Subject: Tracked bomb-disposal robot, first units for police squads

Hello,

We are a start-up supplying police bomb squads. We need a battery-powered tracked robot with a manipulator arm and a camera mast, driven by radio from a laptop. Two squads will trial the first five in six months; after that we plan 50 a year. Build cost should stay under €60,000.

It must pass 500 mm gaps, measure at most 1.15 m over the tracks and weigh no more than 135 kg, as four people lift it into a van. It should drive at 7 km/h, climb 30° ramps and mount 150 mm kerbs. Allow 1,200 N under one front corner at a kerb.

The arm must reach 1.6 m beyond the tracks, 2.2 m up and 1.2 m below ground level into a ditch. It must also reach over a car's sill and work down behind it. It lifts 8 kg at full reach ahead and 50 kg close in, by a handle or strap. The claw takes objects 250 mm wide and pinches thin ones with 300 N. The main camera must look from at least 0.7 m.

Work is outdoors in all weather, to IP66. We need four hours of mixed duty, averaging 180 W, from a 36 V supply. Batteries must go as ordinary air freight and be replaceable from local stock. A stop button must halt every drive but leave the video running.

Squads clamp their tools to MIL-STD-1913 rails. They also need three separate firing circuits for disruptors, each ending in two binding posts 19.05 mm apart. No single fault may fire one.

Our build partner is a general engineering shop with machining, sheet metal, welding and printing. It buys in castings, mouldings, extrusions, gears, circuit boards and surface treatment from regional firms.

Regards,
Head of Product

## Design

**What sizes the robot**

Four cases govern: 8 kg on a level arm, 50 kg lifted close in, 1,200 N under one front corner, and a 30° ramp. The gap limits the width, so stability sideways will be poor and the long lifts must be made ahead.

Six months rules out waiting for tooling, and 50 a year would hardly repay it. Made pieces therefore come mostly from plate, bar and billet, and the difficult mechanisms are bought.

**A hull as wide as its motors**

The tracks are 85 mm wide on 365 mm centres, with a 250 mm hull between them. Each traction motor with its brake is 108 mm long. Two end to end leave 8.6 mm between them in the 224.6 mm inside width. Three 77 mm battery blocks stand in a 244 mm bay, with foam taking up the play.

A welded box would be quick to make, but it would need machining after welding to true its axle seats and sealing faces. I bolt flat 6061 plates instead. The sides are 12.7 mm thick, enough for M5 threads in their edges and for the pivots' seats. The floor is 4.76 mm and the deck 6.35 mm. Plates need only routing, boring, drilling and tapping, and the ends close on O-rings.

**Ramps, kerbs and a long arm**

Each motor gives 32 N·m. On an 85.5 mm belt radius, two give 64 / 0.0855 = 749 N. A 30° ramp asks 121 × 9.81 × 0.5 = 594 N, or 638 at 130 kg with the larger batteries, plus rolling drag. If the drag takes more than the 111 N left, the motors must draw on their short peak of 56 N·m. At 250 rpm the speed is 8.06 km/h.

Fixed road wheels would be simplest, but one stone would carry a whole side. An arm for each wheel would double the pivots and struts. Two rocking bogies a side, each with one gas strut, give every wheel about 6 mm of movement either way.

The front idlers swing through 45° on 196 mm arms. Raised, their axles stand 177 mm above the floor, so a 150 mm kerb meets the track below the axle. Lowered, they move the front support from 248 to 441 mm ahead of the hull's datum. That matters: the level arm with 8 kg tips the robot forward with about 410 N·m about the front bogie wheels, while a 112 kg mass budget gives only about 300 N·m to hold it. About the lowered idlers it is 350 against 465.

A self-locking 6 kN screw jack turns both arms through a 47 mm lever. Its line passes at least 41.8 mm from the shaft, so it gives 6,000 × 0.0418 = 251 N·m; the kerb asks at most 1,200 × 0.202 = 242, with the idler sprung fully out. With only the 16.5 mm beneath its keyway counted, the 20 mm shaft sees 274 MPa in shear, so it is 42CrMo4, which yields in shear at about 430 when quenched and tempered. Bending and the keyway's fatigue have yet to be added. Two springs push each idler into the track with 880 N.

**Three links, side by side**

Two long links could cover the distances. With one elbow, though, the wrist's position leaves only elbow-up or elbow-down, and no choice of where the arm crosses a sill. Links of 503, 590 and 590 mm give that choice. Neighbours lie beside each other, so the elbows swing 170° either way.

A tube with fitted ends would be lighter on billet, but motor, reducer and board all need accurate seats and access. Each link is therefore a trough milled from 6061, closed by a screwed cover. Walls are 4 mm, with pocket corners rounded for the cutter. At 416 N·m the 75 × 56 mm box sees about 20 MPa, so strength does not set its walls. Castings would still need every seat bored, and would wait for patterns.

**Torque at each joint**

By my mass estimate, the level arm with 8 kg asks 416 N·m at the shoulder, 267 at the lower elbow and 132 at the upper elbow. Linear actuators cannot swing an elbow through 340°, so each pitch joint has a hollow reducer on its axis.

The two lower joints share a size 32 strain wave set, good for 281 N·m lasting and 484 in each lift. The upper elbow and wrist share a cycloidal reducer, rated 108 and 270; at the lower elbow that would leave almost no margin. Sharing also serves the cost aim.

A 200 W motor with its 5:1 gearhead gives 2.15 N·m. Through the 104/42 spur stage and 160:1 that is 851 N·m before losses, so the reducer sets the limit. Crossed roller bearings carry the links, and spring brakes hold them.

The turret's 30 N·m gear motor drives an 84-tooth gear by 18 teeth: 140 N·m before losses, rated at 130. The roll motor's 9 N·m becomes 22.9 through 56/22 teeth, rated at 21.

**A claw that is strongest when nearly shut**

A screw pulls a bronze nut with two racks, which turn cranks and swing the 7075 fingers through couplers. At 4,800 N, each pinion of 16.5 mm radius gets 39.6 N·m. With the fingers shut, the coupler's arms are 13.6 mm at the crank and 21.1 mm at the finger, and the tip lies 169 mm ahead of its pivot: 39.6 × 21.1 / 13.6 / 0.169 = 364 N, less friction. At 250 mm open it is about 173 N.

The jaw motor rides inside the hollow roll shaft, which keeps the wrist short.

**Power, stopping and firing**

Lithium blocks would save perhaps 10 kg, but bring freight restrictions and cost. Three sealed 12 V, 22 Ah lead-acid blocks are common stock, so I accept their 18 kg.

The stop button opens the contactor's coil circuit. Arm, turret and track brakes close, while the other axes hold by their gearing or a clutch. A separate 24 V converter keeps radio and cameras alive.

Each firing line is shorted at rest. Arming needs the key, and firing needs two controllers to agree, each switching one pole.

**One loom through the joints**

A servo board sits beside each pitch joint's motor, so a ten-wire bus serves the arm. It passes 18 mm bores in the pitch joints, and slip rings serve turret and claw. Only the cables of the mast and its camera pod and the lamp leads run outside.

**Making, assembly and service**

Flat pieces are laser-cut, routed or milled from plate, round ones turned, and housings milled with their bores finished from few set-ups. Rails are cut from extrusion. Gears are hobbed, in 42CrMo4 except for the mast's brass pair.

The sides are joined over the stance shaft and bulkheads. The floor with its electronics follows, then the deck with the turret. Batteries, running gear, arm and mast come last. Each pitch drive is built into its link on the bench.

For a track change, the spring nuts back off and the outer wheels come away; the belt then slides on sideways with its drive wheel. Six screws free the battery lid, and the blocks lift out by straps.

**Check against the brief**

- **Width:** met, 457 mm with the camera head facing ahead and under 490 mm with it panned.
- **Length:** met, 1,020 mm at the idlers' longest position; the larger battery bay must keep it within 1,150.
- **Mass:** the budget is 112 kg, but my estimate of the sized parts is 121 kg. Both are under 135; to be weighed with the larger batteries.
- **Speed:** met by calculation, 8.06 km/h at the motors' top speed.
- **Ramp and kerb:** drive force, jack torque and idler height suffice; grip, climbing and the motors' heat on long ramps are to be tested.
- **Reach:** met, at least 1.8 m beyond the tracks, 2.4 m up and 1.4 m below ground. The two elbows allow work behind a sill.
- **8 kg at full reach:** met by calculation ahead, with the idlers lowered. The shoulder's 416 N·m and the upper elbow's 132 are above their lasting ratings, so such lifts must be short.
- **50 kg:** met only just before the tracks with the lower link upright, at about 255 N·m. The upper elbow must stay within 0.4 m of the load horizontally, and the claw must point down, as the wrist gives at most 160 N·m. Other close poses can exceed the shoulder's 484 N·m. Friction cannot hold this load, so it needs the handle or strap.
- **Claw:** opening met at 300 mm. The 364 N pinch is to be tested with friction. Holding an 8 kg object 250 mm wide is not met yet: 2 × 173 × 0.3 = 104 N against 78 leaves little for losses in the linkage and for the fingers' splay. A dropped device could go off, so the fingertips need clip-on swivelling rubber pads, tested wet to twice the weight; they use some of the spare 50 mm of opening. Their clip, their rubber and a swivel of about 48° are to be worked out, as the fingers splay that far round such an object with 10 mm pads. That far open each finger presses with about 169 N, so the test asks a friction of at least 2 × 78 / (2 × 169) = 0.46 before losses; if wet rubber gives less, the jaw drive must press harder. They must come off for thin objects, as 10 mm pads would cut the 364 N to about 300 before friction.
- **Camera height:** met, about 0.77 m.
- **Radio from a laptop:** the robot's radio is drawn; the laptop's radio and program are not in the model yet, and the range needs a trial.
- **Four hours:** not met by calculation. The duty takes 20 Ah of a nominal 22, and lead-acid gives less at 5 A: about 0.8 × 22 = 17.6 Ah, or 3.5 hours. Sealed blocks of about 28 Ah are needed: 0.8 × 28 = 22.4 Ah leaves a tenth for that guess, and running in frost is to be tested. At 0 °C they give only about 0.85 of that, 19 Ah, so frost calls for a prewarmed, insulated bay or still larger blocks. Blocks of 28 Ah are commonly 125 mm thick, so the bay grows by 3 × 48 = 144 mm; the hull may lengthen by only 130, and the electronics must give up the rest. The blocks add about 9 kg of the 14 that the mass estimate leaves.
- **Supply and batteries:** 36 V met; sealed blocks suit the freight and stock needs, subject to the carrier's acceptance.
- **IP66, stop and firing safety:** to be tested. Tests cannot show that no single fault fires a line, so the firing board needs a fault analysis, including all that its two controllers share. A welded contactor would defeat the stop button, so a second, monitored one must be added.
- **Rails and posts:** met, with 11 rails and three pairs of posts at 19.05 mm.
- **First units and volume:** stock-machined parts suit both; the six months depend on bought parts, whose delivery times must be obtained.
- **Cost:** not costed. Lead-acid blocks, shared joints and the absence of tooling serve it, but only priced parts and machining can show whether €60,000 is kept.

The main trade-off is sideways stability. The level arm tips the robot abeam even when empty: at the 112 kg budget, about 222 N·m about the wheels' outer edge against 88 × 9.81 × 0.221 = 191. I estimate limits there of 14 kg at 500 mm and 2 kg at 1,200 mm. So that the robot neither topples onto someone nor drops a load through an overdriven reducer, the computer stops tracks, arm, turret and idlers short of both limits, by joint angles, motor currents and slope. Gear friction hides a few kilograms from the currents, so the tipping limit always allows for 8 kg in the claw. These limits are to be worked out and tested, and will shorten the reach abeam. A low arm also cannot sweep past the mast, so the limits must stop it short of that too. If the turret stalls against a blocked claw, link covers may slip within their screw holes, so their sealant needs inspection. That stays open until more dowels in the covers or a lower limit on the turret's torque prevent it. Charging is done with the lid open and the robot dead.

The model that follows lacks the larger batteries with their bay and the finger pads. Both hold up its release, and so do the laptop's radio and program, the movement limits, the covers' hold and the stop and firing circuits until they are worked out and tested.

design.py (build123d, millimetres) builds the pieces and their assembly, and ends with product, the parts list, where each made piece names the folder of its shop programs. Its other words: bodies: what moves as one, the first standing still; joins: how the copies of a body hold; joints: a tree, each at 0 in the pose drawn; stops: copies that meet at the end of a range; loops: pins that close a linkage; couples: gears, screws, belts and cables; springs: their two ends; order: each copy with the way it comes from, and how far; show: about six seconds of the product at work; yearly: how many are made in a year; spec: the ratings, loads, sizes and flows of such a product; drives: what moves each axis; tools: tool points with their payload; harnesses: wires and cables with their ends, holds and runs, cut to length; tolerances: datums, sizes and fits that matter, by piece. Part 1 of 6:

FILE: design.py
"""Tracked bomb-disposal robot with a seven-axis arm and a camera mast.

Hull frame: x forward from the middle between the bogies, y to the robot's left, z up.
Link frames: x along the link, z from the face that meets the next link toward the cover.
"""
import functools
import math
from collections import defaultdict, namedtuple
from contextlib import contextmanager

from build123d import *


# ---------------------------------------------------------------- sizes: pose
HULL_PITCH = 2.5
LOWER_ANGLE, MIDDLE_ANGLE, UPPER_ANGLE, WRIST_ANGLE = 93, 37.5, -52, -92
CLAW_ROLL, FINGER_ANGLE = 8, 33

# ---------------------------------------------------------------- sizes: hull
HULL_REAR, HULL_FRONT, HULL_HALF, HULL_BOTTOM, DECK_TOP = -450, 300, 125, 74, 228
SIDE_T, FLOOR_T, DECK_T, BULKHEAD_T, NOSE_T = 12.7, 4.76, 6.35, 7.94, 28
INNER_HALF, FLOOR_TOP, DECK_UNDER = HULL_HALF - SIDE_T, HULL_BOTTOM + FLOOR_T, DECK_TOP - DECK_T
SEAM_Y = HULL_HALF - SIDE_T / 2
SEAM_X = (-430, -312, -195, -30, 120, 280)  # screws of floor and deck
END_SCREW_Z = (92, 150, 208)
BULKHEAD_X, BULKHEAD_SCREW_Z = (-293, -41), (90, 208)  # a bay of 244 takes three blocks of 77 + 2 with their straps
BAY_PAD, BAY_PAD_Z = (100, 14, 7), (90, 206.5)
BATTERY, BATTERY_X, BATTERY_STEP, TERMINAL_Y = (77, 181, 167), (-245, -167, -89), 14, 74
TRAY_T, PAD_T, LID_ROOF, STRAP_W, STRAP_T, STRAP_Y = 1.9, 5, 3.5, 9, 0.4, 61
GASKET_T, GASKET_ROOM, CORD_D, CORD_GROOVE = 3, 2, 2, (2.6, 1.5)  # foam is squeezed by a third, O-rings by a quarter
LID_X, LID_H, LID_FLANGE = (-304, 20), 27, 6
LID_SCREW_X = (-280, -100, 10)  # they pass the deck and end in blind threads of the side plates
LID_SCREWS = [(x, y) for x in LID_SCREW_X for y in (-SEAM_Y, SEAM_Y)]
HANDLE_X, HANDLE_Y, HANDLE_SPAN, HANDLE_H, HANDLE_SEAT = -200, 112, 130, 44, 24.7
CONSOLE_X, CONSOLE_H, CONSOLE_ROOM, CONSOLE_SCREWS = -344, 24, (48, 184), [(0, -102), (0, 102)]
STOP_Y, ISOLATOR_Y, MAST_PORT_Y = -62, 20, 72
KEY_Y, VENT_Y = -33, -12
FRONT_GRIP, REAR_GRIP, CROSS_TUBE, GRIP_L, ARM_T, ARM_WEB = (417, 296), (-460, 288), (-385, 274), 89, 11, 7  # the arms stay 4 from the tracks
TUBE_D, TUBE_WALL, TUBE_HALF = 28.575, 3, 182
FRONT_ARM_SCREWS, REAR_ARM_SCREWS = [(273, 204), (289, 190)], [(-336, 208), (-314, 196)]
FRONT_ARM_DOWELS, REAR_ARM_DOWELS = [(263, 206), (285, 181)], [(-349, 212), (-302, 199)]
TOW_Y, TOW_SCREW_Z, TOW_T = 98, (125, 175), 12.7
POD_Z, POD_DEEP, POD_LID_T = 152, 72, 6  # side pods of the traction drivers
POD_OUTLINE = [(72, -30), (72, 30), (42, 46), (-42, 46), (-72, 30), (-72, -30), (-42, -46), (42, -46)]
POD_LID_SCREWS = [(sx * x, sy * y) for x, y in ((67.5, 28), (40, 42.7)) for sx in (-1, 1) for sy in (-1, 1)]
POD_FEET, POD_WAYS = [(x, y) for x in (-51, 51) for y in (-21, 21)], [(-57, 0), (57, 0)]

# ---------------------------------------------------------------- sizes: running gear
TRACK_Y, TRACK_W, BAND_T, CLEAT_H, TRACK_PITCHES, TRACK_PLAY = 182.5, 85, 7, 7, 40, 1.5
SPROCKET, DRUM_D, SPROCKET_TEETH, SPROCKET_T, DRUM_HALF = (-400, 109), 164, 10, 12, 36
DRUM_BOLT_CIRCLE, DRIVE_SHAFT_D = 90, 25
WHEEL_D, WHEEL_W, WHEEL_IN, CARRIER_HALF, WHEEL_SEAT = 80, 17, 21.5, 18, 23.99
AXLE_D, AXLE_SHOULDER, WHEEL_BORE, WHEEL_HUB_D, WHEEL_BEARING_W = 15, CARRIER_HALF + 0.2, 10, 17.5, 5
BOGIE_X, BOGIE_Z, BOGIE_WHEEL, BOGIE_SWING, BOGIE_PLATE_T = 170, 97, (78, -41), 4.5, 2.28
BOGIE_EAR, STRUT_TOP, STRUT_Y = (38, 8), (80, 8), 211
BOGIE_STOP, STOP_ROOM = (32, 4), 17
BOGIE_SCREWS = [(x, y) for x in (-14, 14) for y in (-15, 15)]
ROLLERS, ROLLER_POST = [(-249, 170), (249, 192)], [(56, -8), (56, 8)]
STANCE, STANCE_L, STANCE_SHAFT_D, YOKE_HALF, ROD_Y = (268, 122), 196, 20, 31, 19
YOKE_END, SPRING_L, CROSSHEAD, CROSSHEAD_T, TENSION_TRAVEL = 62, 49, 136, 18, (-8, 6)
ROD_D, SPRING_D, SPRING_WIRE, NUT_T, YOKE_DEEP = 16, 30, 4.5, 8, 14
SPRING_COILS, SPRING_PRELOAD = 5, 9  # 49 N/mm, so 880 N on each idler; the nuts back off by 14
SLIDE_D, GUIDE_D, GUIDE_X, GUIDE_BUSH_X, GUIDE_BUSH_L, WIPER_L = 14, 20, (19, 99), 30, 12, 3
GUIDE_NOSE = YOKE_END + SPRING_L + TENSION_TRAVEL[0]  # the spring's washer lands here when the idler is knocked in
TRACTION_LEAN, TRACTION_OFFSET = 76, 46  # line from the drive shaft to its motor
TRACTION_SCREWS = [(18, -32), (18, 32), (62, -34), (62, 34)]
STANCE_RANGE, STANCE_SEAL_D, STANCE_SEAL_Z, STANCE_KEY_L = 45, 28, 1.5, 56
JACK_AT, JACK_Y, JACK_EYE, JACK_MOTOR = (96, 150), 90, (14, 16), (-2, 42)  # the screw jack's post, its eye's bore and width, its motor's place
STANCE_LEVER_L, STANCE_LEVER_T, STANCE_HUB = 47, 10, (-21.5, 35.5)

# ---------------------------------------------------------------- sizes: turret
TURRET_X, BASE_HALF, BASE_TOP, SLEW_Z, SLEW_W, PLATE_Z, PLATE_TOP = 165, 100, 255, 232, 22, 256, 266
SLEW_BORE, SLEW_D, SLEW_INNER_CIRCLE, SLEW_OUTER_CIRCLE = 80, 165, 97, 148
BASE_SCREWS = [(x, y) for x in (-78, 78) for y in (-82, 82)]
SLEW_MODULE, SLEW_TEETH, SLEW_PINION_TEETH, SLEW_GEAR_Z, DRIVE_PLATE_Z = 1.5, 84, 18, 205, 184
SLEW_PINION = (-SLEW_MODULE * (SLEW_TEETH + SLEW_PINION_TEETH) / 2, 0)
SHOULDER = (233, 337)
TURRET_T, GUARD_T, GUARD_LEAN, CHEEK_Y, CHEEK_T = 65, 12, 12, 74, 9.53
TURRET_OUTLINE = [(-128, -71), (41, -71), (69.7, 64), (-45, 64), (-161, 8), (-165, -22)]
TURRET_COVER_SCREWS = [(-112, -66.5), (15, -66.5), (42, 59.5), (-30, 59.5), (-128, 19)]
TURRET_FEET = [(x, z) for x in (-105, -40) for z in (12, 54)] + [(6, 12), (20, 54)]  # their heads keep off the seal's track
LAMP_AT, LAMP_Y, LAMP_SEAT = (34, 34), 148, -10
CHEEK_SCREW_X, CHEEK_DOWEL_X, CHEEK_SCREW_Z = (-2, 7), (-10, 15), PLATE_Z + 5

# ---------------------------------------------------------------- sizes: arm
LOWER_L, MIDDLE_L, UPPER_L = 503, 590, 590
LINK_GAP, LINK_T, COVER_T, CAP_SEAT, CAP_H, SHOULDER_CAP_H = 1, 50, 6, 3, 21, 19
WALL, LINK_FLOOR, PAD_Z, LEDGE_Z, FLANGE_T = 4, 3, 11, 21, 8
LINK_SCREW, LINK_THREAD_L = 4, 10.5  # of covers and caps
HEAD, BIG_HEAD, SHANK, HEAD_L, NECK_L, CRANK_ANGLE = 53, 59, 37.5, 86, 102, 10
BEARING_Z, BEARING_W, GEAR_Z, GEAR_W, ENCODER_Z, TUBE_END = 6.5, 13, 43.5, 6, 49, 55
CLAMP_GAP, MOTOR_PILOT_D = 0.2, 12  # the gap lets the reducer clamp both rings of the bearing
CABLE_TUBE_D, CABLE_BORE, PILOT_D, PINION_TEETH, TETHER = 22, 18, 24, 42, (44, 38)
Size = namedtuple("Size", "name bore outer case case_circle case_screws screw bolt_circle bolt pin_circle teeth ratio sunk")
BIG = Size("Shoulder", 60, 90, 110, 100, 16, 5, 40, 8, 45, 104, 160, 29)  # shoulder and lower elbow
SMALL = Size("Joint", 50, 80, 96, 88, 12, 4, 38, 6, 38, 90, 139, 0)  # upper elbow and wrist
SNOUT_D, SOCKET_D, SOCKET_OUTSIDE = 98, 99.5, 106  # a big joint's bearing lies in a snout, sunk into the next link
WAVE_L, SPLINE_W, CUP_D, CUP_ROOM, CUP_BOSS_D, HUB_RING_T = 44, 20, 82, 86, 53, 3.5  # strain wave gear, size 32
CUP_Z = BEARING_Z + BEARING_W - BIG.sunk + HUB_RING_T
SPLINE_Z, SPLINE_TOP = CUP_Z + WAVE_L - SPLINE_W, CUP_Z + WAVE_L
INPUT_D, INPUT_BEARING_D, INPUT_BEARING_W, INPUT_BEARING_Z, INPUT_SHOULDER_D = 40, 50, 6, 37, 43  # bearing 6708 of the wave generator
REGISTER_D, INPUT_LUG_W, INPUT_LUG_T = 88, 9, 3  # its carrier on the circular spline
MOTOR_FEET, MOTOR_Z = [(x, y) for x in (-3, 11) for y in (-21, 21)], 26
RAIL_L, RAIL_SCREWS = 96, [(x, y) for x in (-37, 37) for y in (-15.5, 15.5)]
HATCH_SCREWS = [(x, y) for x in (-21, 21) for y in (-13, 13)]
PORT_SCREWS = [(x, y) for x in (-9, 9) for y in (-9, 9)]
POST_PITCH, LED_PITCH, CAP_ROOF, CAP_NOTCH, CAP_POST_Z, CAP_LEDS_X = 19.05, 15, 3, 77, 10, -22
CAP_DOWELS, FIRING_BOARD_AT = [(58, -55.5), (58, 55.5)], (205, 0)

# ---------------------------------------------------------------- sizes: wrist and claw
WRIST_HALF, WRIST_L, WRIST_T, ROLL_OFFSET = 51, 122, 60, 14
WRIST_EDGE_SCREWS = [(x, y) for x in (-6, 40, 86) for y in (-47.5, 47.5)]
WRIST_COVER_SCREWS = [(-47.5, 0), *WRIST_EDGE_SCREWS, (117.5, -36), (117.5, 36)]
ROLL_SCREWS = [(x, y) for x in (-58, 30) for y in (-26, 20)]
ROLL_TEETH, ROLL_PINION_TEETH, ROLL_NOSE, ROLL_DOWELS = 56, 22, 43, [(-47, -24), (20, -29)]
ROLL_PINION = (-(ROLL_TEETH + ROLL_PINION_TEETH) / 2, 0)
CLAW_HALF, CRANK_AT, FINGER_AT, CRANK_L, COUPLER_L, LEVER_L, LEVER_ANGLE = 24, (76, 31), (136, 31), 32, 42, 24, 79
FINGER_L, FINGER_T, FINGER_PIN_D, JAW_OPENING = 172, 24, 8, 300
SERRATION_PITCH, SERRATION_D, SERRATION_DEEP = 5, 7, 0.8
JAW_MODULE, JAW_TEETH, JAW_FACE, JAW_LEAD = 1.5, 22, 22, 1.5
CLAW_SCREWS = [(112, 12), (138, 13)]

# ---------------------------------------------------------------- sizes: mast
MAST_Y, COLLAR_Z, COLLAR_H, BUFFER_H, HEAD_Z = 168, 322, 27, 22, 525
MAST_HEAD, MAST_BACK, MAST_FRONT, MAST_FLOOR = (104, 180), -40, 34, 14
TILT_AT, ANTENNA_AT, ANTENNA_L, SPEAKER_Y = (15, 262), [(-36, -28), (36, -28)], 345, 82
PAN_TEETH, PAN_PINION_TEETH, PAN_GAP, PAN_STOP_R, TILT_STOP_R = 44, 20, 3.5, 27, 12
TILT_RANGE, MAST_FOLD, MAST_CLAMP_Y, MAST_SLIT = (-45, 60), 75, -21, 7

# ---------------------------------------------------------------- sizes: boards
BOARD_T = 1.6
SERVO_BOARD, SERVO_HOLES = (104, 42), [(x, y) for x in (-48, 48) for y in (-15, 15)]
FIRING_BOARD_SIZE = (SERVO_BOARD[0], 54)
NODE_BOARD, NODE_HOLES, NODE_CORNER, NODE_BORE = (76, 84), [(x, y) for x in (-12, 12) for y in (-37, 37)], 18, 24
TRACTION_BOARD, TRACTION_HOLES = (90, 66), [(x, y) for x in (-40, 40) for y in (-28, 28)]
POWER_BOARD, POWER_HOLES = (80, 130), [(x, y) for x in (-35, 35) for y in (-60, 60)]
Plug = namedtuple("Plug", "kind nets")
BUS_PLUG = Plug("Micro-Fit 2x5", ["+36V", "+36V", "+24V", "CANH", "ETH+", "GND", "GND", "ARMED", "CANL", "ETH-"])
MOTOR_PLUG = Plug("Micro-Fit 2x6", ["U", "+36V", "V", "BRAKE", "W", None, "+5V", "GND", "HA", "HB", "HC", None])
ENCODER_PLUG, AUX_PLUG = Plug("JST GH 5", ["+5V", "GND", "CLK", "DATA", "CS"]), Plug("JST GH 4", ["+24V", "GND", "ETH+", "ETH-"])
SMALL_MOTOR_PLUGS = [Plug("JST PH 8", [f"U{k}", f"V{k}", f"W{k}", "+5V", "GND", f"HA{k}", f"HB{k}", f"HC{k}"]) for k in (1, 2)]
LOAD_PLUG, CAN_PLUG = Plug("JST PH 2", ["+36V", "LOAD"]), Plug("JST PH 4", ["+24V", "GND", "CANH", "CANL"])
TOOL_PLUG, INDEX_PLUG = Plug("JST GH 4", CAN_PLUG.nets), Plug("JST GH 3", ["+5V", "GND", "INDEX"])
TRUNK_PLUG = Plug("JST GH 6", ["ETH+_MAST", "ETH-_MAST", "+24V", "GND", "ETH+_ARM", "ETH-_ARM"])
FIRING_PLUG = Plug("JST PH 6", ["LINE+", "LINE-", "GND", "READY", "KEYED", "LIVE"])
FEED_PLUG, PHASE_PLUG = Plug("XT30", ["GND", "+36V"]), Plug("Mega-Fit 2x2", ["V", "W", "U", None])
HALL_PLUG = Plug("JST GH 7", ["+5V", "GND", "HA", "HB", "HC", "BRAKE", "+36V"])
MAIN_PLUG, STANDBY_PLUG = Plug("XT60", ["GND", "+36V"]), Plug("JST VH 2", ["STANDBY", None])
STOP_PLUG, COIL_PLUG = Plug("JST XH 4", ["+24V", "RUN", "KEY", "ARMED"]), Plug("JST PH 2", ["RUN", "COIL"])
PAIR = ("ETH+", "ETH-")


def own(plug, tag, *nets):
    """The plug at a board, where these of its nets are the socket's own: a rail behind a fuse, a point-to-point pair, a firing line."""
    return Plug(plug.kind, [f"{net}_{tag}" if net in nets else net for net in plug.nets])


# Each socket's plug, place and angle
SERVO_SOCKETS = {"J1": (BUS_PLUG, -38, 1.5, 90), "J2": (BUS_PLUG, -26, 1.5, 90), "J3": (own(MOTOR_PLUG, "BRAKE", "+36V"), 38, 0, 90),
                 "J4": (ENCODER_PLUG, -11, 17, 0), "J5": (own(TOOL_PLUG, "J5", "+24V"), -11, -17, 180)}
NODE_SOCKETS = {"J1": (own(BUS_PLUG, "J1", *PAIR), -31, 0, 90), "J2": (own(BUS_PLUG, "J2", *PAIR), -19, 0, 90),
                "J3": (SMALL_MOTOR_PLUGS[0], 33, -11, 90), "J4": (SMALL_MOTOR_PLUGS[1], 33, 11, 90), "J5": (own(LOAD_PLUG, "LAMPS", "+36V"), 0, -37, 0),
                **{ref: (own(AUX_PLUG, ref, "+24V", *PAIR), *at) for ref, at in (("J6", (-25, 21, 0)), ("J7", (0, 37, 0)), ("J8", (-25, 14, 0)), ("J9", (-25, -14, 180)))},
                "J10": (INDEX_PLUG, -25, -21, 180)}
TRACTION_SOCKETS = {"J1": (FEED_PLUG, -37, 7, 90), "J2": (CAN_PLUG, -37, -7, 90), "J3": (PHASE_PLUG, 34, 0, 0), "J4": (own(HALL_PLUG, "BRAKE", "+36V"), 36, 19, 0)}
POWER_SOCKETS = {"J1": (MAIN_PLUG, 0, 57, 0), "J2": (STANDBY_PLUG, -22, 57, 0),
                 "J3": (own(FEED_PLUG, "RIGHT", "+36V"), 33, -44, 90), "J4": (own(FEED_PLUG, "LEFT", "+36V"), 33, 44, 90),
                 "J5": (own(BUS_PLUG, "ARM", "+36V", "+24V", *PAIR), 32, 0, 90), "J6": (own(BUS_PLUG, "MAST", "+36V", "+24V", *PAIR), -32, 30, 90),
                 **{ref: (own(CAN_PLUG, ref, "+24V"), *at) for ref, at in (("J7", (33, -29, 90)), ("J8", (33, 29, 90)), ("J9", (18, -59, 0)))},
                 "J10": (own(TRUNK_PLUG, "J10", "+24V"), 4, -59, 0), "J11": (STOP_PLUG, -33, -47, 90), "J12": (COIL_PLUG, 20, 58, 0)}
FIRING_SOCKETS = {"J1": (BUS_PLUG, -38, 1.5, 90), "J2": (BUS_PLUG, 38, 1.5, 90),
                  **{ref: (own(FIRING_PLUG, ref, "LINE+", "LINE-", "READY", "KEYED", "LIVE"), x, -17, 0) for ref, x in (("J3", -13), ("J4", 4), ("J5", 21))}}
SOCKETS = {"Servo board": SERVO_SOCKETS, "Node board": NODE_SOCKETS, "Traction board": TRACTION_SOCKETS, "Power board": POWER_SOCKETS,
           "Firing board": FIRING_SOCKETS}
POWER_AT, TURRET_SERVO_AT, STANCE_SERVO_AT = (12, -12), (190, -20), (120, 78)
COMPUTER_AT, SWITCH_AT, CONTACTOR_AT = (175, -72), (196, 30), (10, 80)
TRAY_SCREWS = [(-28, -98), (-28, 98), (244, -98), (244, 30)]

# ---------------------------------------------------------------- standards
PITCH = {2.5: 0.45, 3: 0.5, 4: 0.7, 5: 0.8, 6: 1, 8: 1.25, 10: 1.5, 12: 1.5, 16: 1.5}
CLEAR = {2.5: 2.9, 3: 3.4, 4: 4.5, 5: 5.5, 6: 6.6, 8: 9, 10: 11}
CAP_HEAD = {2.5: (4.5, 2), 3: (5.5, 2.5), 4: (7, 3), 5: (8.5, 4), 6: (10, 5), 8: (13, 6), 10: (16, 8)}  # ISO 4762: head, key
HEAD_SEAT = {size: head + 1.5 for size, (head, _) in CAP_HEAD.items()}  # width of a counterbore or notch
WASHER = {6: (6.4, 12, 1.6), 8: (8.4, 16, 1.6), 16: (17, 30, 3)}  # ISO 7089: bore, outside, thickness
SHOULDER_SCREW = {6: (5, 8, 10, 4.5), 8: (6, 11, 13, 5.5), 10: (8, 13, 16, 7)}  # ISO 7379: thread and its length, head and its height
ALU, ALU_HARD, ALU_SHEET = "aluminium 6061-T6", "aluminium 7075-T6", "aluminium 5052-H32"
STAINLESS, STAINLESS_SHEET, GEAR_STEEL = "stainless steel 303", "stainless steel 304", "alloy steel 42CrMo4"
GREY, BLACK, BRIGHT = "#8f8982 anodised aluminium", "#232327 anodised aluminium", "stainless steel"
ADD, CUT, ORIGIN, FLIP = Mode.ADD, Mode.SUBTRACT, [(0, 0)], Rot(180, 0, 0)
XY, XZ, YZ = Plane.XY, Plane.XZ, Plane.YZ


# ================================================================ plane geometry
def polar(radius, angle, start=(0, 0)):
    return start[0] + radius * math.cos(math.radians(angle)), start[1] + radius * math.sin(math.radians(angle))


def heading(a, b):
    return math.degrees(math.atan2(b[1] - a[1], b[0] - a[0]))


def ring(diameter, count, first=0, centre=(0, 0)):
    return [polar(diameter / 2, first + 360 * k / count, centre) for k in range(count)]


def shifted(points, to, angle=0):
    """Points turned about the origin and then moved; a third number, the corner's radius, is kept."""
    return [(*polar(p[1], angle + 90, polar(p[0], angle, to)), *p[2:]) for p in points]


def both_sides(half):
    """An outline that is symmetric about x, from its upper half."""
    return [*half, *((p[0], -p[1], *p[2:]) for p in reversed(half))]


def wrap(circles):
    """The straight runs of a band laid anticlockwise round circles (x, y, radius): start, end, outward angle."""
    runs = []
    for a, b in zip(circles, circles[1:] + circles[:1]):
        out = heading(a, b) - math.degrees(math.acos((a[2] - b[2]) / math.dist(a[:2], b[:2])))
        runs.append((polar(a[2], out, a), polar(b[2], out, b), out))
    return runs


def wall_plane(point, angle, z):
    """A plane on an upright wall whose outward normal has that angle; its x runs along the wall, its y is z."""
    return Plane((*point, z), x_dir=(*polar(1, angle + 90), 0), z_dir=(*polar(1, angle), 0))


# ================================================================ sketches
def outline(points, radius=0):
    """A polygon; a corner is rounded by its own third number, or else by radius."""
    flat = [p[:2] for p in points]
    clockwise = sum(a[0] * b[1] - a[1] * b[0] for a, b in zip(flat, flat[1:] + flat[:1])) < 0
    with BuildSketch() as sketch:
        Polygon(*(flat[::-1] if clockwise else flat), align=None)
        for p in points:
            if r := p[2] if len(p) > 2 else radius:
                fillet(sketch.vertices().sort_by_distance((*p[:2], 0))[0], r)
    return sketch.sketch


def oblong(x0, x1, y0, y1, radius=0):
    return outline([(x0, y0), (x1, y0), (x1, y1), (x0, y1)], radius)


def octagon(half_x, half_y, corner, radius=0, centre=(0, 0)):
    half = [(half_x, half_y - corner), (half_x - corner, half_y), (corner - half_x, half_y), (-half_x, half_y - corner)]
    return outline(shifted(both_sides(half), centre), radius)


def circles(diameter, points=ORIGIN):
    with BuildSketch() as sketch:
        with Locations(*points):
            Circle(diameter / 2)
    return sketch.sketch


def belted(rounds):
    """The outline round circles (x, y, radius), given anticlockwise."""
    runs = wrap(rounds)
    with BuildSketch() as sketch:
        with BuildLine():
            for before, run, c in zip(runs[-1:] + runs, runs, rounds):
                ThreePointArc(before[1], polar(c[2], before[2] + (run[2] - before[2]) % 360 / 2, c), run[0])
                Line(run[0], run[1])
        make_face()
    return sketch.sketch


def slot(a, b, width):
    return belted([(*a, width / 2), (*b, width / 2)])


def blended(shape, radius):
    """The sketch with all its sharp corners rounded, as a cutter leaves them."""
    def sharp(corner):
        a, b = [e.tangent_at(0 if (e @ 0 - corner.center()).length < 1e-4 else 1) for e in shape.edges()
                if any((v.center() - corner.center()).length < 1e-4 for v in e.vertices())]
        return abs(a.dot(b)) < 0.999

    with BuildSketch() as sketch:
        add(shape)
        fillet([v for v in sketch.vertices() if sharp(v)], radius)
    return sketch.sketch


def gear_outline(module, count):
    """Involute teeth of 20 degrees with a backlash of 0.06 modules; a tooth lies on +x."""
    pitch = module * count / 2
    base, root, tip = pitch * math.cos(math.radians(20)), pitch - 1.25 * module, pitch + module
    roll = lambda r: math.degrees(math.sqrt((r / base) ** 2 - 1) - math.acos(base / r))
    half = lambda r: 90 / count - math.degrees(0.03 * module / pitch) + roll(pitch) - roll(max(r, base))
    foot = max(base, root)
    radii = (foot, (2 * foot + tip) / 3 + 0.1 * module, tip)
    with BuildSketch() as sketch:
        with BuildLine():
            for k in range(count):
                at = 360 * k / count
                for side in (-1, 1):
                    ThreePointArc(*(polar(r, at + side * half(r)) for r in radii))
                    if foot > root:
                        Line(polar(root, at + side * half(root)), polar(foot, at + side * half(foot)))
                RadiusArc(polar(tip, at - half(tip)), polar(tip, at + half(tip)), -tip)
                Line(polar(root, at + half(root)), polar(root, at + 360 / count - half(root)))
        make_face()
    return sketch.sketch


# ================================================================ features, used inside BuildPart
def pad(sketch, z0, z1, on=XY, mode=ADD):
    extrude(on.offset(z0) * sketch, z1 - z0, dir=on.z_dir, mode=mode)


def pocket(sketch, z0, z1, on=XY):
    pad(sketch, z0, z1, on, CUT)


def boss(diameter, z0, z1, points=ORIGIN, on=XY):
    pad(circles(diameter, points), z0, z1, on)


def bore(diameter, z0, z1, points=ORIGIN, on=XY):
    pocket(circles(diameter, points), z0, z1, on)


def tap(size, z0, z1, points=ORIGIN, on=XY):
    """Blind threads from the face z0 to z1; the tap drill goes two pitches further."""
    bore(size, z0, z1, points, on)
    bore(round(size - PITCH[size] + 0.001, 1), z1, z1 + math.copysign(2 * PITCH[size], z1 - z0), points, on)


def countersink(size, z0, z1, points=ORIGIN, on=XY):
    """Clearance holes from z0 to z1 that take an ISO 10642 head flush with z0."""
    bore(CLEAR[size], z0, z1, points, on)
    with Locations(*(on.location * Pos(*p, z0) * (FLIP if z1 < z0 else Pos()) for p in points)):
        Cone(1.12 * size, 0.5 * size, 0.62 * size, align=(Align.CENTER, Align.CENTER, Align.MIN), mode=CUT)


def counterbore(size, z0, seat, z1, points=ORIGIN, on=XY):
    bore(CLEAR[size], seat, z1, points, on)
    bore(HEAD_SEAT[size], z0, seat, points, on)


def turn(profile, mode=ADD):
    """Revolves (diameter, z) points about z; a third number chamfers that corner."""
    points, corners = [Vector(p[0] / 2, p[1]) for p in profile], []
    for k, p in enumerate(points):
        size = profile[k][2] if len(profile[k]) > 2 else 0
        ends = [p + (q - p).normalized() * size for q in (points[k - 1], points[(k + 1) % len(points)])] if size else [p]
        corners += [(e.X, e.Y) for e in ends]
    revolve((XZ * outline(corners)).faces(), Axis.Z, mode=mode)


def bevel(part, z, size):
    """Chamfers the outer edges of the faces at height z."""
    faces = [f for f in part.faces().filter_by(Plane.XY) if abs(f.center().Z - z) < 1e-4]
    chamfer([e for f in faces for e in f.outer_wire().edges()], size)


def seat(diameter, z0, z1, points=ORIGIN, lead=0.5):
    """A bore that something fits into from z0, with a lead-in."""
    bore(diameter, z0, z1, points)
    with Locations(*(Pos(*p, z0) * (FLIP if z1 < z0 else Pos()) for p in points)):
        Cone(diameter / 2 + lead, diameter / 2 - lead, 2 * lead, align=(Align.CENTER, Align.CENTER, Align.MIN), mode=CUT)


def cord_groove(line):
    """The groove of an O-ring along the edge of a sketch, in the face z = 0."""
    outer, inner = (Face(line.face().outer_wire().offset_2d(side * CORD_GROOVE[0] / 2)) for side in (1, -1))
    pocket(outer - inner, 0, CORD_GROOVE[1])


def cord(line):
    """The O-ring of that groove, unsqueezed."""
    path = Pos(0, 0, CORD_GROOVE[1] - CORD_D / 2) * line.face().outer_wire()
    with BuildPart() as part:
        sweep(Plane(path @ 0, z_dir=path % 0) * circles(CORD_D), path)
    return part.part


def sleeve(inner, outer, z0, z1):
    with BuildPart() as part:
        boss(outer, z0, z1)
        bore(inner, z0, z1)
    return part.part


# ================================================================ the parts list and the order of assembly
PIECES, MAKERS, PLACES = {}, {}, defaultdict(list)
BODIES, ORDER = defaultdict(list, hull=[]), [[]]
JOINS, JOINTS, STOPS, LOOPS, COUPLES, DRIVES, SPRINGS, HARNESSES = ([] for _ in range(8))
UP, DOWN = (0, 0, 1), (0, 0, -1)


def listed(name, entry):
    def register(function):
        PIECES[name], MAKERS[name] = entry, functools.cache(function)
        return MAKERS[name]
    return register


def made(name, material, finish, folder=None, **more):
    return listed(name, {"folder": folder or name.lower().replace(" ", "_"), "material": material, "finish": finish, **more})


def bought(name, sold_as, material, finish, grams, **more):
    return listed(name, {"bought": sold_as, "material": material, "finish": finish, "grams": grams, **more})


def spot(frame, *point):
    """A point of a frame, in the product's coordinates."""
    return [round(v, 4) for v in (frame * Pos(*point)).position]


def way(frame, *direction):
    return [round(v, 6) for v in (frame * Pos(*direction)).position - frame.position]


def threads(size, z0, z1, points=ORIGIN, on=XY, male=False):
    return [{"male": male, "d": size, "pitch": PITCH[size], "from": spot(on.location, *p, z0), "to": spot(on.location, *p, z1)} for p in points]


def copy(piece, place, body):
    PLACES[piece].append(place)
    BODIES[body].append(f"{piece}-{len(PLACES[piece])}")
    return BODIES[body][-1]


def step(names, frame, side=UP, travel=80, path=None):
    how = {"path": [way(frame, *move) for move in path]} if path else {"from": way(frame, *side), "travel": travel}
    ORDER[-1].append({"put": names, **how})


def put(piece, place, body, side=UP, travel=80, path=None, **joined):
    """Fits one copy, which comes from that side of its own frame; press="Hub-1" and the like join it."""
    name = copy(piece, place, body)
    step([name], place, side, travel, path)
    JOINS.extend([name, other, how] for how, other in joined.items())
    return name


def put_unit(parts, side=UP, travel=80, path=None):
    """Fits the parts (piece, place, body) of one bought unit together."""
    names = [copy(*p) for p in parts]
    step(names, parts[0][1], side, travel, path)
    return names


@contextmanager
def aside(name, frame, side=UP, travel=120, path=None):
    """What is fitted inside this block is built on the bench, and then comes from that side as one."""
    ORDER.append([])
    yield
    steps = ORDER.pop()
    ORDER[-1].append({"group": name, "steps": steps})
    step(["@" + name], frame, side, travel, path)


def joint(name, on, moves, frame, limits=None, kind="hinge", axis=UP, **more):
    JOINTS.append({"name": name, "type": kind, "on": on, "moves": moves, "at": spot(frame, 0, 0, 0), "axis": way(frame, *axis),
                   **({"range": [round(v, 2) for v in limits]} if limits else {}), **more})


# ================================================================ standard parts
SCREW_KINDS = {"cap": ("Cap screw", "ISO4762"), "button": ("Button screw", "ISO7380"),
               "sunk": ("Countersunk screw", "ISO10642"), "set": ("Set screw", "ISO4026")}


def make_screw(kind, size, length):
    head, key = CAP_HEAD[size]
    top, key, shape = {
        "cap": (size, key, [(size, 0), (head, 0), (head, size, 0.1 * size)]),
        "button": (0.55 * size, 0.62 * size, [(size, 0), (1.9 * size, 0), (1.9 * size, 0.15 * size), (size, 0.55 * size)]),
        "sunk": (0, 0.62 * size, [(size, -0.62 * size), (2.24 * size, 0)]),
        "set": (0, 0.5 * size, [(size, 0)])}[kind]
    with BuildPart() as part:
        turn([(0, -length), (size, -length), *shape, (0, top)])
        pocket(outline(ring(key / math.cos(math.pi / 6), 6)), top, top - 0.45 * size)
    return part.part


def screw(kind, size, length, frame, points, z, body, under=False, sunk=10, path=None, locked=True, strong=False):
    """Locked screws, A2-70 or (strong) plated class 12.9, whose heads bear on the level z of the frame, from above or from under it."""
    title, standard = SCREW_KINDS[kind]
    piece = f"{title} M{size}x{length}{' class 12.9' * strong} with {'thread lock' if locked else 'nylon patch'}"
    if piece not in PIECES:
        listed(piece, {"bought": f"{standard} M{size}x{length}", "finish": "zinc steel" if strong else BRIGHT})(functools.partial(make_screw, kind, size, length))
    names = [copy(piece, frame * Pos(*p, z) * (FLIP if under else Pos()), body) for p in points]
    step(names, frame, DOWN if under else UP, length + sunk, path)
    return names


def ball_bearing(name, sold_as, inner, outer, width, grams):
    """Lists the two rings of a bearing."""
    land = 0.32 * (outer - inner)
    bought(f"{name} inner ring", sold_as, "bearing steel", "ground steel", 0.4 * grams)(lambda: sleeve(inner, inner + land, 0, width))
    @bought(f"{name} outer ring", sold_as, "bearing steel", "ground steel", 0.6 * grams)
    def make_outer_ring():
        with BuildPart() as part:
            turn([(outer, 0), (outer, width), (outer - land, width), (outer - land, width - 0.3), (inner + land + 0.1, width - 0.3),
                  (inner + land + 0.1, 0.3), (outer - land, 0.3), (outer - land, 0)])
        return part.part


def roller_ring(seat_d, width, pitch, roller):
    """A ring of a crossed roller bearing: the outer has the V of the track, the inner the rollers as one ridge."""
    h, c, edge = 0.707 * roller, width / 2, width / 20
    if seat_d > pitch:
        track = [(pitch + 0.5, width), (pitch + 0.5, c + h), (pitch + 0.5 + 2 * h, c), (pitch + 0.5, c - h), (pitch + 0.5, 0)]
    else:
        track = [(pitch - 0.5, width), (pitch - 0.5, c + h), (pitch, c + h), (pitch + 2 * h, c), (pitch, c - h), (pitch - 0.5, c - h), (pitch - 0.5, 0)]
    with BuildPart() as part:
        turn([(seat_d, 0, edge), (seat_d, width, edge), *track])
    return part.part


def crossed_roller_bearing(name, inner, outer, pitch, roller, kilonewtons, grams):
    sold_as = f"crossed roller bearing {inner} x {outer} x {BEARING_W}, one-piece rings, {kilonewtons} kN"
    for word, seat_d, share in (("inner", inner, 0.42), ("outer", outer, 0.58)):
        bought(f"{name} {word} ring", sold_as, "bearing steel", "ground steel",
                round(share * grams))(functools.partial(roller_ring, seat_d, BEARING_W, pitch, roller))


def put_bearing(name, place, housing, fixed, turning, side=UP):
    outer, inner = put_unit([(f"{name} outer ring", place, fixed), (f"{name} inner ring", place, turning)], side)
    JOINS.append([outer, housing, "press"])
    return inner


def flanged_bush(name, inner, outer, length, flange, flange_t):
    """Lists a plain bearing whose flange lies on z = 0."""
    @bought(name, f"flanged bush {inner} x {outer} x {length}, sintered bronze", "bronze", "bronze", round((outer ** 2 - inner ** 2) * length / 170))
    def make_bush():
        with BuildPart() as part:
            turn([(inner, flange_t), (flange, flange_t), (flange, 0), (outer, 0), (outer, flange_t - length, 0.3), (inner, flange_t - length)])
        return part.part


def wrapped_bush(name, inner, length):
    """Lists a dry plain bearing with a wall of 1, which stands on z = 0."""
    bought(name, f"wrapped composite bush {inner} x {inner + 2} x {length}, PTFE lined", "PTFE lined bronze", "bronze",
           round(inner * length / 40))(lambda: sleeve(inner, inner + 2, 0, length))


def thrust_bearing(name, inner, outer, height, kilonewtons):
    """Lists a needle thrust bearing: its housing washer on z = 0, and the cage with the shaft washer."""
    sold_as = f"needle thrust bearing {inner} x {outer} x {height} with both washers, {kilonewtons} kN"
    bought(f"{name} washer", sold_as, "bearing steel", "ground steel", 2)(lambda: sleeve(inner + 0.2, outer, 0, 1))
    bought(f"{name} cage", sold_as, "bearing steel", "ground steel", round(height))(lambda: sleeve(inner, outer - 0.3, 1, height))


def washer(size):
    name, (inner, outer, thick) = f"Washer M{size}", WASHER[size]
    listed(name, {"bought": f"ISO7089 M{size}", "finish": BRIGHT})(lambda: sleeve(inner, outer, 0, thick))
    return name


def lip_seal(name, inner, outer, width):
    lip = min(2, (outer - inner) / 5)

    @bought(name, f"shaft seal {inner} x {outer} x {width}, NBR", "rubber NBR", "black rubber", round(outer * lip * width / 60, 1))
    def make_seal():
        with BuildPart() as part:
            turn([(outer, 0), (outer, width), (outer - 1.5 * lip, width), (outer - 1.5 * lip, 1.5), (inner + 2 * lip, 1.5), (inner + lip, width - 1),
                  (inner - 0.2, width - 1), (inner - 0.2, width - 2), (inner + lip, 0)])  # the lip is drawn free
        return part.part


def parallel_key(name, width, height, length):
    @bought(name, f"parallel key DIN 6885 A {width} x {height} x {length}", "steel C45", "steel", round(width * height * length / 130))
    def make_key():
        with BuildPart() as part:
            pad(slot((0, (width - length) / 2), (0, (length - width) / 2), width + 0.02), 0, height, YZ)
        return part.part


def standoff(length):
    """Lists a hexagon standoff M3 with a stud, which stands on z = 0."""
    name, deep = f"Standoff M3x{length}", min(length - 0.5, 7)
    @bought(name, f"hexagon standoff M3 x {length}, male-female", "brass", "nickel", round(0.2 * length, 1),
            threads=threads(3, 0, -5, male=True) + threads(3, length, length - deep))
    def make_standoff():
        with BuildPart() as part:
            pad(outline(ring(6.35, 6)), 0, length)
            boss(3, 0, -5)
            bore(3, length, length - deep)
        return part.part
    return name


def dowel(size, length):
    name = f"Dowel {size}x{length}"
    @listed(name, {"bought": f"ISO2338 {size}x{length}"})
    def make_dowel():
        with BuildPart() as part:
            turn([(0, 0), (size, 0, 0.4), (size, length, 0.4), (0, length)])
        return part.part
    return name


def put_dowels(size, length, frame, points, z, body, into, side=UP):
    """Dowels that reach from the level z of the frame toward that side, pressed into that copy."""
    for p in points:
        put(dowel(size, length), frame * Pos(*p, z) * (Pos() if side == UP else FLIP), body, travel=length + 10, press=into)


def shoulder_screw(size, length):
    name, (thread, tail, head, high) = f"Shoulder screw {size}x{length} with thread lock", SHOULDER_SCREW[size]
    @bought(name, f"shoulder screw ISO 7379 {size} x {length}, M{thread}", "stainless steel", BRIGHT, 2 * size - 4, threads=threads(thread, 0, -tail, male=True))
    def make_shoulder_screw():
        with BuildPart() as part:
            turn([(0, -tail), (thread, -tail), (thread, 0), (size - 0.04, 0), (size - 0.04, length), (head, length), (head, length + high, 0.5), (0, length + high)])
            pocket(outline(ring(0.58 * size, 6)), length + high, length + 2)
        return part.part
    return name


def put_board(piece, frame, holes, body, posts=0):
    """Screws a board on at the frame's z = 0, or on standoffs of that height."""
    if posts:
        step([copy(standoff(posts), frame * Pos(*p), body) for p in holes], frame)
    name = put(piece, frame * Pos(0, 0, posts), body)
    screw("cap", 3, 6, frame, holes, posts + BOARD_T, body)
    return name


def bare_board(shape, holes):
    with BuildPart() as part:
        pad(shape, 0, BOARD_T)
        bore(3.2, 0, BOARD_T, holes)
    return part.part


def centred(size, radius=0):
    return oblong(-size[0] / 2, size[0] / 2, -size[1] / 2, size[1] / 2, radius)


@made("Servo board", "FR4", "green")
def make_servo_board():  # one brushless axis with its brake and encoder
    return bare_board(centred(SERVO_BOARD), SERVO_HOLES)


@made("Firing board", "FR4", "green")
def make_firing_board():  # three firing lines from an isolated capacitor, with two controllers
    return bare_board(centred(FIRING_BOARD_SIZE), SERVO_HOLES)


@made("Node board", "FR4", "green")
def make_node_board():  # two small axes, lamps, and an Ethernet switch for cameras and ports
    return bare_board(octagon(NODE_BOARD[0] / 2, NODE_BOARD[1] / 2, NODE_CORNER) - circles(NODE_BORE), NODE_HOLES)


@made("Traction board", "FR4", "green")
def make_traction_board():
    pegs = shifted([(-8.02, -2.3), (8.02, -2.3)], TRACTION_SOCKETS["J3"][1:3])
    return bare_board(centred(TRACTION_BOARD) - circles(3, pegs), TRACTION_HOLES)


@made("Power board", "FR4", "green")
def make_power_board():  # fuses, 24 V converter and stop circuit
    return bare_board(centred(POWER_BOARD), POWER_HOLES)


@bought("Tie mount", "self-adhesive cable tie mount 13 x 13", "PA6", "black plastic", 0.5)
def make_tie_mount():
    with BuildPart() as part:
        pad(centred((13, 13)), 0, 1.2)
        pad(centred((7, 5)), 1.2, 4)
        pocket(centred((4, 5)), 1.2, 2.8)
    return part.part


PORT_THREAD = {"d": 15, "pitch": 1, "from": [0, 0, 5], "to": [0, 0, 11]}


@bought("Port", "threaded panel socket, shell 10, square flange, with leads, IP67", "aluminium", "nickel", 14, threads=[{"male": True, **PORT_THREAD}])
def make_port():
    with BuildPart() as part:
        pad(centred((24, 24), 3), 0, 2)
        boss(15, 2, 11)
        boss(12, 0, -2)
        bore(CLEAR[2.5], 0, 2, PORT_SCREWS)
    return part.part


@bought("Port cap", "sealing cap, shell 10", "aluminium", "black paint", 6, threads=[{"male": False, **PORT_THREAD}])
def make_port_cap():
    with BuildPart() as part:
        turn([(0, 11), (15, 11), (15, 5), (20, 5), (20, 19, 1.5), (0, 19)])
        pad((circles(12, [(12, 11)]) - circles(9, [(12, 11)])) & oblong(9, 20, 0, 20), -1.5, 1.5, XZ)  # loop of the tether
    return part.part


def port_holes(on, wall):
    bore(12.5, 0, -wall, on=on)
    bore(2.5, 0, -wall, PORT_SCREWS, on)


def put_port(frame, body, tether=0):
    put("Port", frame, body, travel=30)
    screw("cap", 2.5, 6, frame, PORT_SCREWS, 2, body)
    put("Port cap", frame * Rot(0, 0, tether), body, travel=30)


def cable_gland(name, cable, insert):
    """Outside the housings, wires run in closed silicone sleeves, on which the glands seal; an insert is drawn as one bore"""
    @bought(name, f"cable gland M12 x 1.5 with {insert}, IP68", "PA6", "black plastic", 5, threads=threads(12, 0, -5, male=True))
    def make_cable_gland():
        with BuildPart() as part:
            pad(outline(ring(17.3, 6)), 0, 3.5)
            turn([(0, -5), (12, -5), (12, 5), (15, 5), (15, 16, 2), (0, 16)])
            bore(cable, -5, 16)
        return part.part


cable_gland("Cable gland", 5.5, "a seal for 3 to 6 mm")
cable_gland("Lamp gland", 3, "a two-hole insert")


# ================================================================ hull
# The thread lock also seals the screws that pass through a wall
def roller_turn(roller):
    """The brackets of the upper rollers point to the middle of the hull."""
    return 0 if roller[0] < 0 else 180


def side_plate(side):
    """x forward, y up, z outward on the right side (-1); the left plate (1) is its mirror image and carries the stance drive."""
    with BuildPart() as part:
        pad(oblong(HULL_REAR, HULL_FRONT, FLOOR_TOP, DECK_UNDER), 0, SIDE_T)
        for x0, x1, z0, z1 in ((-276, -215, 100, 200), (-172, -84, 122, 200), (JACK_AT[0] + 24 if side > 0 else 84, 172, 122, 200), (-345, -302, 100, 178)):
            pocket(oblong(x0, x1, z0, z1, 10), SIDE_T, 5)
        seat(52, 0, SIDE_T, [SPROCKET])
        countersink(6, SIDE_T, 0, shifted(TRACTION_SCREWS, SPROCKET, TRACTION_LEAN))
        seat(26, SIDE_T, 0, [STANCE])
        seat(STANCE_SEAL_D, 0, STANCE_SEAL_Z + 4, [STANCE])
        seat(20, SIDE_T, 6, [(-BOGIE_X, BOGIE_Z), (BOGIE_X, BOGIE_Z)])
        bore(CLEAR[10], 0, 6, [(-BOGIE_X, BOGIE_Z), (BOGIE_X, BOGIE_Z)])
        bore(CLEAR[10], 0, SIDE_T, [(end * (BOGIE_X + BOGIE_STOP[0]), BOGIE_Z + BOGIE_STOP[1]) for end in (-1, 1)])
        bore(CLEAR[6], 0, SIDE_T, [p for r in ROLLERS for p in shifted(ROLLER_POST, r, roller_turn(r))])
        countersink(4, SIDE_T, 0, [(x, z) for x in BULKHEAD_X for z in BULKHEAD_SCREW_Z])
        bore(5, 0, SIDE_T, shifted(POD_FEET, (0, POD_Z)))
        bore(20, 0, SIDE_T, shifted(POD_WAYS, (0, POD_Z)))
        bore(CLEAR[8], 0, SIDE_T, FRONT_ARM_SCREWS + REAR_ARM_SCREWS)
        bore(5, SIDE_T, SIDE_T - 9, FRONT_ARM_DOWELS + REAR_ARM_DOWELS)
        for face, inward in ((FLOOR_TOP, 1), (DECK_UNDER, -1)):
            tap(5, -face, -face - inward * 12.5, [(x, SIDE_T / 2) for x in SEAM_X], XZ)
        tap(5, -DECK_UNDER, 14.5 - DECK_UNDER, [(x, SIDE_T / 2) for x in LID_SCREW_X], XZ)
        for face, inward in ((HULL_REAR, 1), (HULL_FRONT, -1)):
            tap(5, face, face + inward * 10, [(z, SIDE_T / 2) for z in END_SCREW_Z], YZ)
        if side > 0:
            seat(20, 0, 4.2, [JACK_AT])
            countersink(10, SIDE_T, 4.2, [JACK_AT])
            mirror(about=XY, mode=Mode.REPLACE)
    return part.part


@made("Right side plate", ALU, GREY)
def make_right_side_plate():
    return side_plate(-1)


@made("Left side plate", ALU, GREY)
def make_left_side_plate():
    return side_plate(1)


SEAM_SCREWS = [(x, y) for x in SEAM_X for y in (-SEAM_Y, SEAM_Y)]
END_SCREWS = [(y, z) for y in (-SEAM_Y, SEAM_Y) for z in END_SCREW_Z]
BATTERY_TRAY_SCREWS = [(x, y) for x in BATTERY_X[::2] for y in (-50, 50)]


@made("Floor", ALU, GREY)
def make_floor():
    with BuildPart() as part:
        pad(oblong(HULL_REAR, HULL_FRONT, -HULL_HALF, HULL_HALF), 0, FLOOR_T)
        countersink(5, 0, FLOOR_T, SEAM_SCREWS)
        bore(3, 0, FLOOR_T, TRAY_SCREWS)
        bore(2.5, 0, FLOOR_T, BATTERY_TRAY_SCREWS)
    return part.part


def slew_collar(play=0):
    """The foot of the turret base, with a lobe for the pinion's bush."""
    return belted([(0, 0, (SLEW_D + play) / 2), (*SLEW_PINION, 11 + play / 2)])

@made("Deck", ALU, GREY)
def make_deck():
    with BuildPart() as part:
        pad(oblong(HULL_REAR, HULL_FRONT, -HULL_HALF, HULL_HALF), 0, DECK_T)
        pocket(oblong(LID_X[0] + 17, LID_X[1] - 20, -94, 94, 5), 0, DECK_T)  # battery hatch
        pocket(Pos(CONSOLE_X, 0) * centred(CONSOLE_ROOM, 7), 0, DECK_T)
        pocket(Pos(TURRET_X, 0) * slew_collar(1), 0, DECK_T)
        bore(CLEAR[6], 0, DECK_T, shifted(BASE_SCREWS, (TURRET_X, 0)))
        bore(14, 0, DECK_T, [(TURRET_X + 86, 55)])  # way to the front port
        countersink(5, DECK_T, 0, SEAM_SCREWS)
        bore(CLEAR[5], 0, DECK_T, LID_SCREWS)
        bore(5, 0, DECK_T, shifted(CONSOLE_SCREWS, (CONSOLE_X, 0)))
    return part.part


@made("Bulkhead", ALU, GREY)
def make_bulkhead():
    with BuildPart() as part:
        pad(oblong(-INNER_HALF, INNER_HALF, FLOOR_TOP + 0.5, DECK_UNDER - 6), 0, BULKHEAD_T)
        for side in (-1, 1):
            pocket(oblong(side * 82, side * 130, 110, 190, 8), 0, BULKHEAD_T)  # cable ways
            pocket(oblong(side * 8, side * 68, 98, 198, 8), 0, BULKHEAD_T)
            tap(4, side * INNER_HALF, side * (INNER_HALF - 9), [(z, BULKHEAD_T / 2) for z in BULKHEAD_SCREW_Z], YZ)
    return part.part


TOW_SCREWS = [(y, z) for y in (-TOW_Y, TOW_Y) for z in TOW_SCREW_Z]


def panel_seal_line():
    return oblong(-INNER_HALF - 1.7, INNER_HALF + 1.7, HULL_BOTTOM + FLOOR_T / 2, DECK_TOP - DECK_T / 2, 4)


@bought("Panel seal", "O-ring 235 x 2, EPDM 50 Shore A", "rubber EPDM", "black rubber", 3)
def make_panel_seal():
    return cord(panel_seal_line())


NOSE_SLOPE, NOSE_SCREWS = Plane((0, DECK_TOP, 8), x_dir=(1, 0, 0), z_dir=(0, *polar(1, 60))), [(x, -7) for x in (-55, 0, 55)]  # they blank an accessory mount


@made("Nose panel", ALU, GREY)
def make_nose_panel():
    with BuildPart() as part:
        pad(outline([(HULL_BOTTOM, 0), (DECK_TOP, 0), (DECK_TOP, 8), (DECK_TOP - 20 * math.sqrt(3), NOSE_T), (HULL_BOTTOM + 20, NOSE_T),
                     (HULL_BOTTOM, 8)]), -HULL_HALF, HULL_HALF, YZ)
        for side in (-1, 1):
            pocket(outline([(side * 70, NOSE_T), (side * 90, 8), (side * HULL_HALF, 8), (side * HULL_HALF, NOSE_T)]), 0, -DECK_TOP, XZ)
        pocket(oblong(-70, 70, 96, 194, 8), 0, NOSE_T - 6)
        bore(CLEAR[5], 0, 8, END_SCREWS)
        countersink(6, 0, 8, TOW_SCREWS)
        tap(4, 0, -7.1, NOSE_SCREWS, NOSE_SLOPE)
        cord_groove(panel_seal_line())
    return part.part


@made("Rear panel", ALU, GREY)
def make_rear_panel():
    with BuildPart() as part:
        pad(oblong(-HULL_HALF, HULL_HALF, HULL_BOTTOM, DECK_TOP), 0, 8)
        bevel(part, 8, 2)
        pocket(oblong(-82, 82, 90, 212, 10), 8, 4)
        bore(CLEAR[5], 0, 8, END_SCREWS)
        countersink(6, 0, 8, TOW_SCREWS)
        cord_groove(panel_seal_line())
        bore(12, 0, 4, [(0, 195)])
    return part.part


@bought("Vent", "membrane vent plug M12 x 1.5, IP68", "PA6", "black plastic", 3, threads=threads(12, 0, -6, male=True))
def make_vent():  # one in the rear panel, one at the top of the console; the batteries are never charged in the shut hull
    with BuildPart() as part:
        pad(outline(ring(18.5, 6)), 0, 6)
        boss(12, 0, -6)
    return part.part


def towing_lug(shape, eye):
    with BuildPart() as part:
        pad(outline(shape), -TOW_T / 2, TOW_T / 2)
        bore(18, -TOW_T, TOW_T, [eye])
        tap(6, 0, 10, [(z, 0) for z in TOW_SCREW_Z], YZ)
    return part.part


@made("Towing hook", ALU_HARD, BLACK)
def make_towing_hook():
    return towing_lug([(0, 105), (32, 105, 8), (52, 122, 8), (52, 162, 4), (40, 162, 4), (40, 124, 7), (24, 124, 7), (24, 186, 8), (52, 208, 14),
                       (52, 242, 17), (14, 242, 17), (14, 210, 8), (0, 198)], (33, 223))


@made("Towing eye", ALU_HARD, BLACK)
def make_towing_eye():
    return towing_lug([(0, 112), (16, 112, 8), (16, 180, 8), (36, 196, 12), (36, 232, 16), (0, 232, 16)], (18, 213))


def handle_arm(shape, recess, grip, screws, dowels, tube=None):
    """Screws from inside the hull draw it on, so that no head stands toward the track; the dowels take the moment of the grip, 2.3 kN each."""
    with BuildPart() as part:
        pad(outline(shape), -ARM_T / 2, ARM_T / 2)
        for side in (-1, 1):
            bevel(part, side * ARM_T / 2, 1)
            pocket(slot(*recess, 12), side * ARM_T / 2, side * ARM_WEB / 2)
        bore(CLEAR[8], -ARM_T, ARM_T, [grip])
        bore(8, -ARM_T, ARM_T, screws)
        bore(5, -ARM_T, ARM_T, dowels)
        if tube:
            bore(TUBE_D + 0.1, -ARM_T, ARM_T, [tube])
            bore(6, -tube[1], -tube[1] - 30, [(tube[0], 0)], XZ)  # set screw
    return part.part


@made("Front handle arm", ALU, BLACK)
def make_front_handle_arm():
    return handle_arm([(254, 208, 8), (284, 174, 8), (312, 190, 10), (380, 250, 20), (440, 296, 13), (420, 318, 13), (352, 262, 20), (290, 226, 10)],
                      ((366, 258), (398, 283)), FRONT_GRIP, FRONT_ARM_SCREWS, FRONT_ARM_DOWELS)


@made("Rear handle arm", ALU, BLACK)
def make_rear_handle_arm():
    return handle_arm([(-352, 204, 8), (-312, 180, 8), (-294, 200, 8), (-368, 298, 20), (-410, 298, 40), (-474, 304, 13), (-476, 276, 13), (-412, 268, 12),
                       (-396, 248, 20), (-378, 242, 12)], ((-358, 250), (-340, 225)), REAR_GRIP, REAR_ARM_SCREWS, REAR_ARM_DOWELS, CROSS_TUBE)


@made("Grip", ALU, BLACK)
def make_grip():
    with BuildPart() as part:
        turn([(0, 0), (24, 0, 0.5), (24, GRIP_L - 11), (30, GRIP_L - 8), (30, GRIP_L, 1.5), (17, GRIP_L, 1), (17, GRIP_L - 50), (0, GRIP_L - 50)])
        tap(8, 0, 16)
    return part.part


@made("Cross tube", ALU, BLACK)
def make_cross_tube():
    with BuildPart() as part:
        boss(TUBE_D, -TUBE_HALF, TUBE_HALF)
        bore(TUBE_D - 2 * TUBE_WALL, -TUBE_HALF, TUBE_HALF)
        for angle in (0, -MAST_FOLD):  # the mast's pin, upright and folded forward
            bore(8.2, 0, TUBE_D, on=wall_plane((0, 0), angle, -MAST_Y))
        bore(6.1, 0, -TUBE_D, [(0, side * (HULL_HALF + ARM_T / 2)) for side in (-1, 1)], XZ)  # the set screws enter as pins
    return part.part


@bought("Tube plug", "round ribbed tube plug 1 1/8 inch", "HDPE", "black plastic", 4)
def make_tube_plug():
    with BuildPart() as part:
        turn([(0, -4), (TUBE_D - 2 * TUBE_WALL + 0.06, -4, 0.5), (TUBE_D - 2 * TUBE_WALL + 0.06, 0), (TUBE_D, 0), (TUBE_D, 3, 1),
              (18, 3), (18, -2.5), (0, -2.5)])
    return part.part


HANDLE_FEET = [(HANDLE_X + x, y) for x in (-HANDLE_SPAN / 2, HANDLE_SPAN / 2) for y in (-HANDLE_Y, HANDLE_Y)]
LID_ROOM = (LID_X[0] + 16, LID_X[1] - 18, -93, 93, 7)


@made("Battery lid", ALU, GREY)
def make_battery_lid():
    with BuildPart() as part:
        pad(oblong(LID_X[0] + 6, LID_X[1] - 8, -101, 101, 10), LID_FLANGE, LID_H)
        bevel(part, LID_H, 6)
        pad(oblong(*LID_X, -HULL_HALF, HULL_HALF, 8), 0, LID_FLANGE)
        pocket(oblong(*LID_ROOM), 0, LID_H - LID_ROOF)
        pocket(oblong(LID_X[0] + 6.5, LID_X[1] - 8.5, -102.5, 102.5, 10), 0, GASKET_ROOM)
        for y in (-45, 45):
            pocket(oblong(LID_X[0] + 35, LID_X[1] - 37, y - 32, y + 32, 10), LID_H, LID_H - 1)
        bore(CLEAR[5], 0, LID_FLANGE, LID_SCREWS)
        bore(4, 0, LID_FLANGE, HANDLE_FEET)
    return part.part


@made("Lid gasket", "foam", "black foam")
def make_lid_gasket():  # closed-cell EPDM
    with BuildPart() as part:
        pad(oblong(LID_X[0] + 7, LID_X[1] - 9, -102, 102, 10), 0, GASKET_T)
        pocket(oblong(*LID_ROOM), 0, GASKET_T)
    return part.part


@made("Battery pad", "foam", "black foam")
def make_battery_pad():  # holds the batteries down
    with BuildPart() as part:
        pad(centred((225, 90), 5), 0, PAD_T)
    return part.part


@made("Bay pad", "foam", "black foam")
def make_bay_pad():  # takes up the blocks' tolerance and swelling
    with BuildPart() as part:
        pad(centred(BAY_PAD, 3), 0, BAY_PAD[2])
    return part.part


@made("Lid handle", ALU, BLACK)
def make_lid_handle():
    end = HANDLE_SPAN / 2
    with BuildPart() as part:
        pad(outline([(end + 7, 0), (end + 7, HANDLE_H - 9, 12), (0, HANDLE_H + 2, 160), (-end - 7, HANDLE_H - 9, 12), (-end - 7, 0), (7 - end, 0),
                     (7 - end, HANDLE_H - 18, 7), (0, HANDLE_H - 9, 150), (end - 7, HANDLE_H - 18, 7), (end - 7, 0)]), -10, 10)
        for z in (-10, 10):
            bevel(part, z, 1.5)
        counterbore(4, -HANDLE_H, -HANDLE_SEAT, 0, [(-end, 0), (end, 0)], XZ)
    return part.part
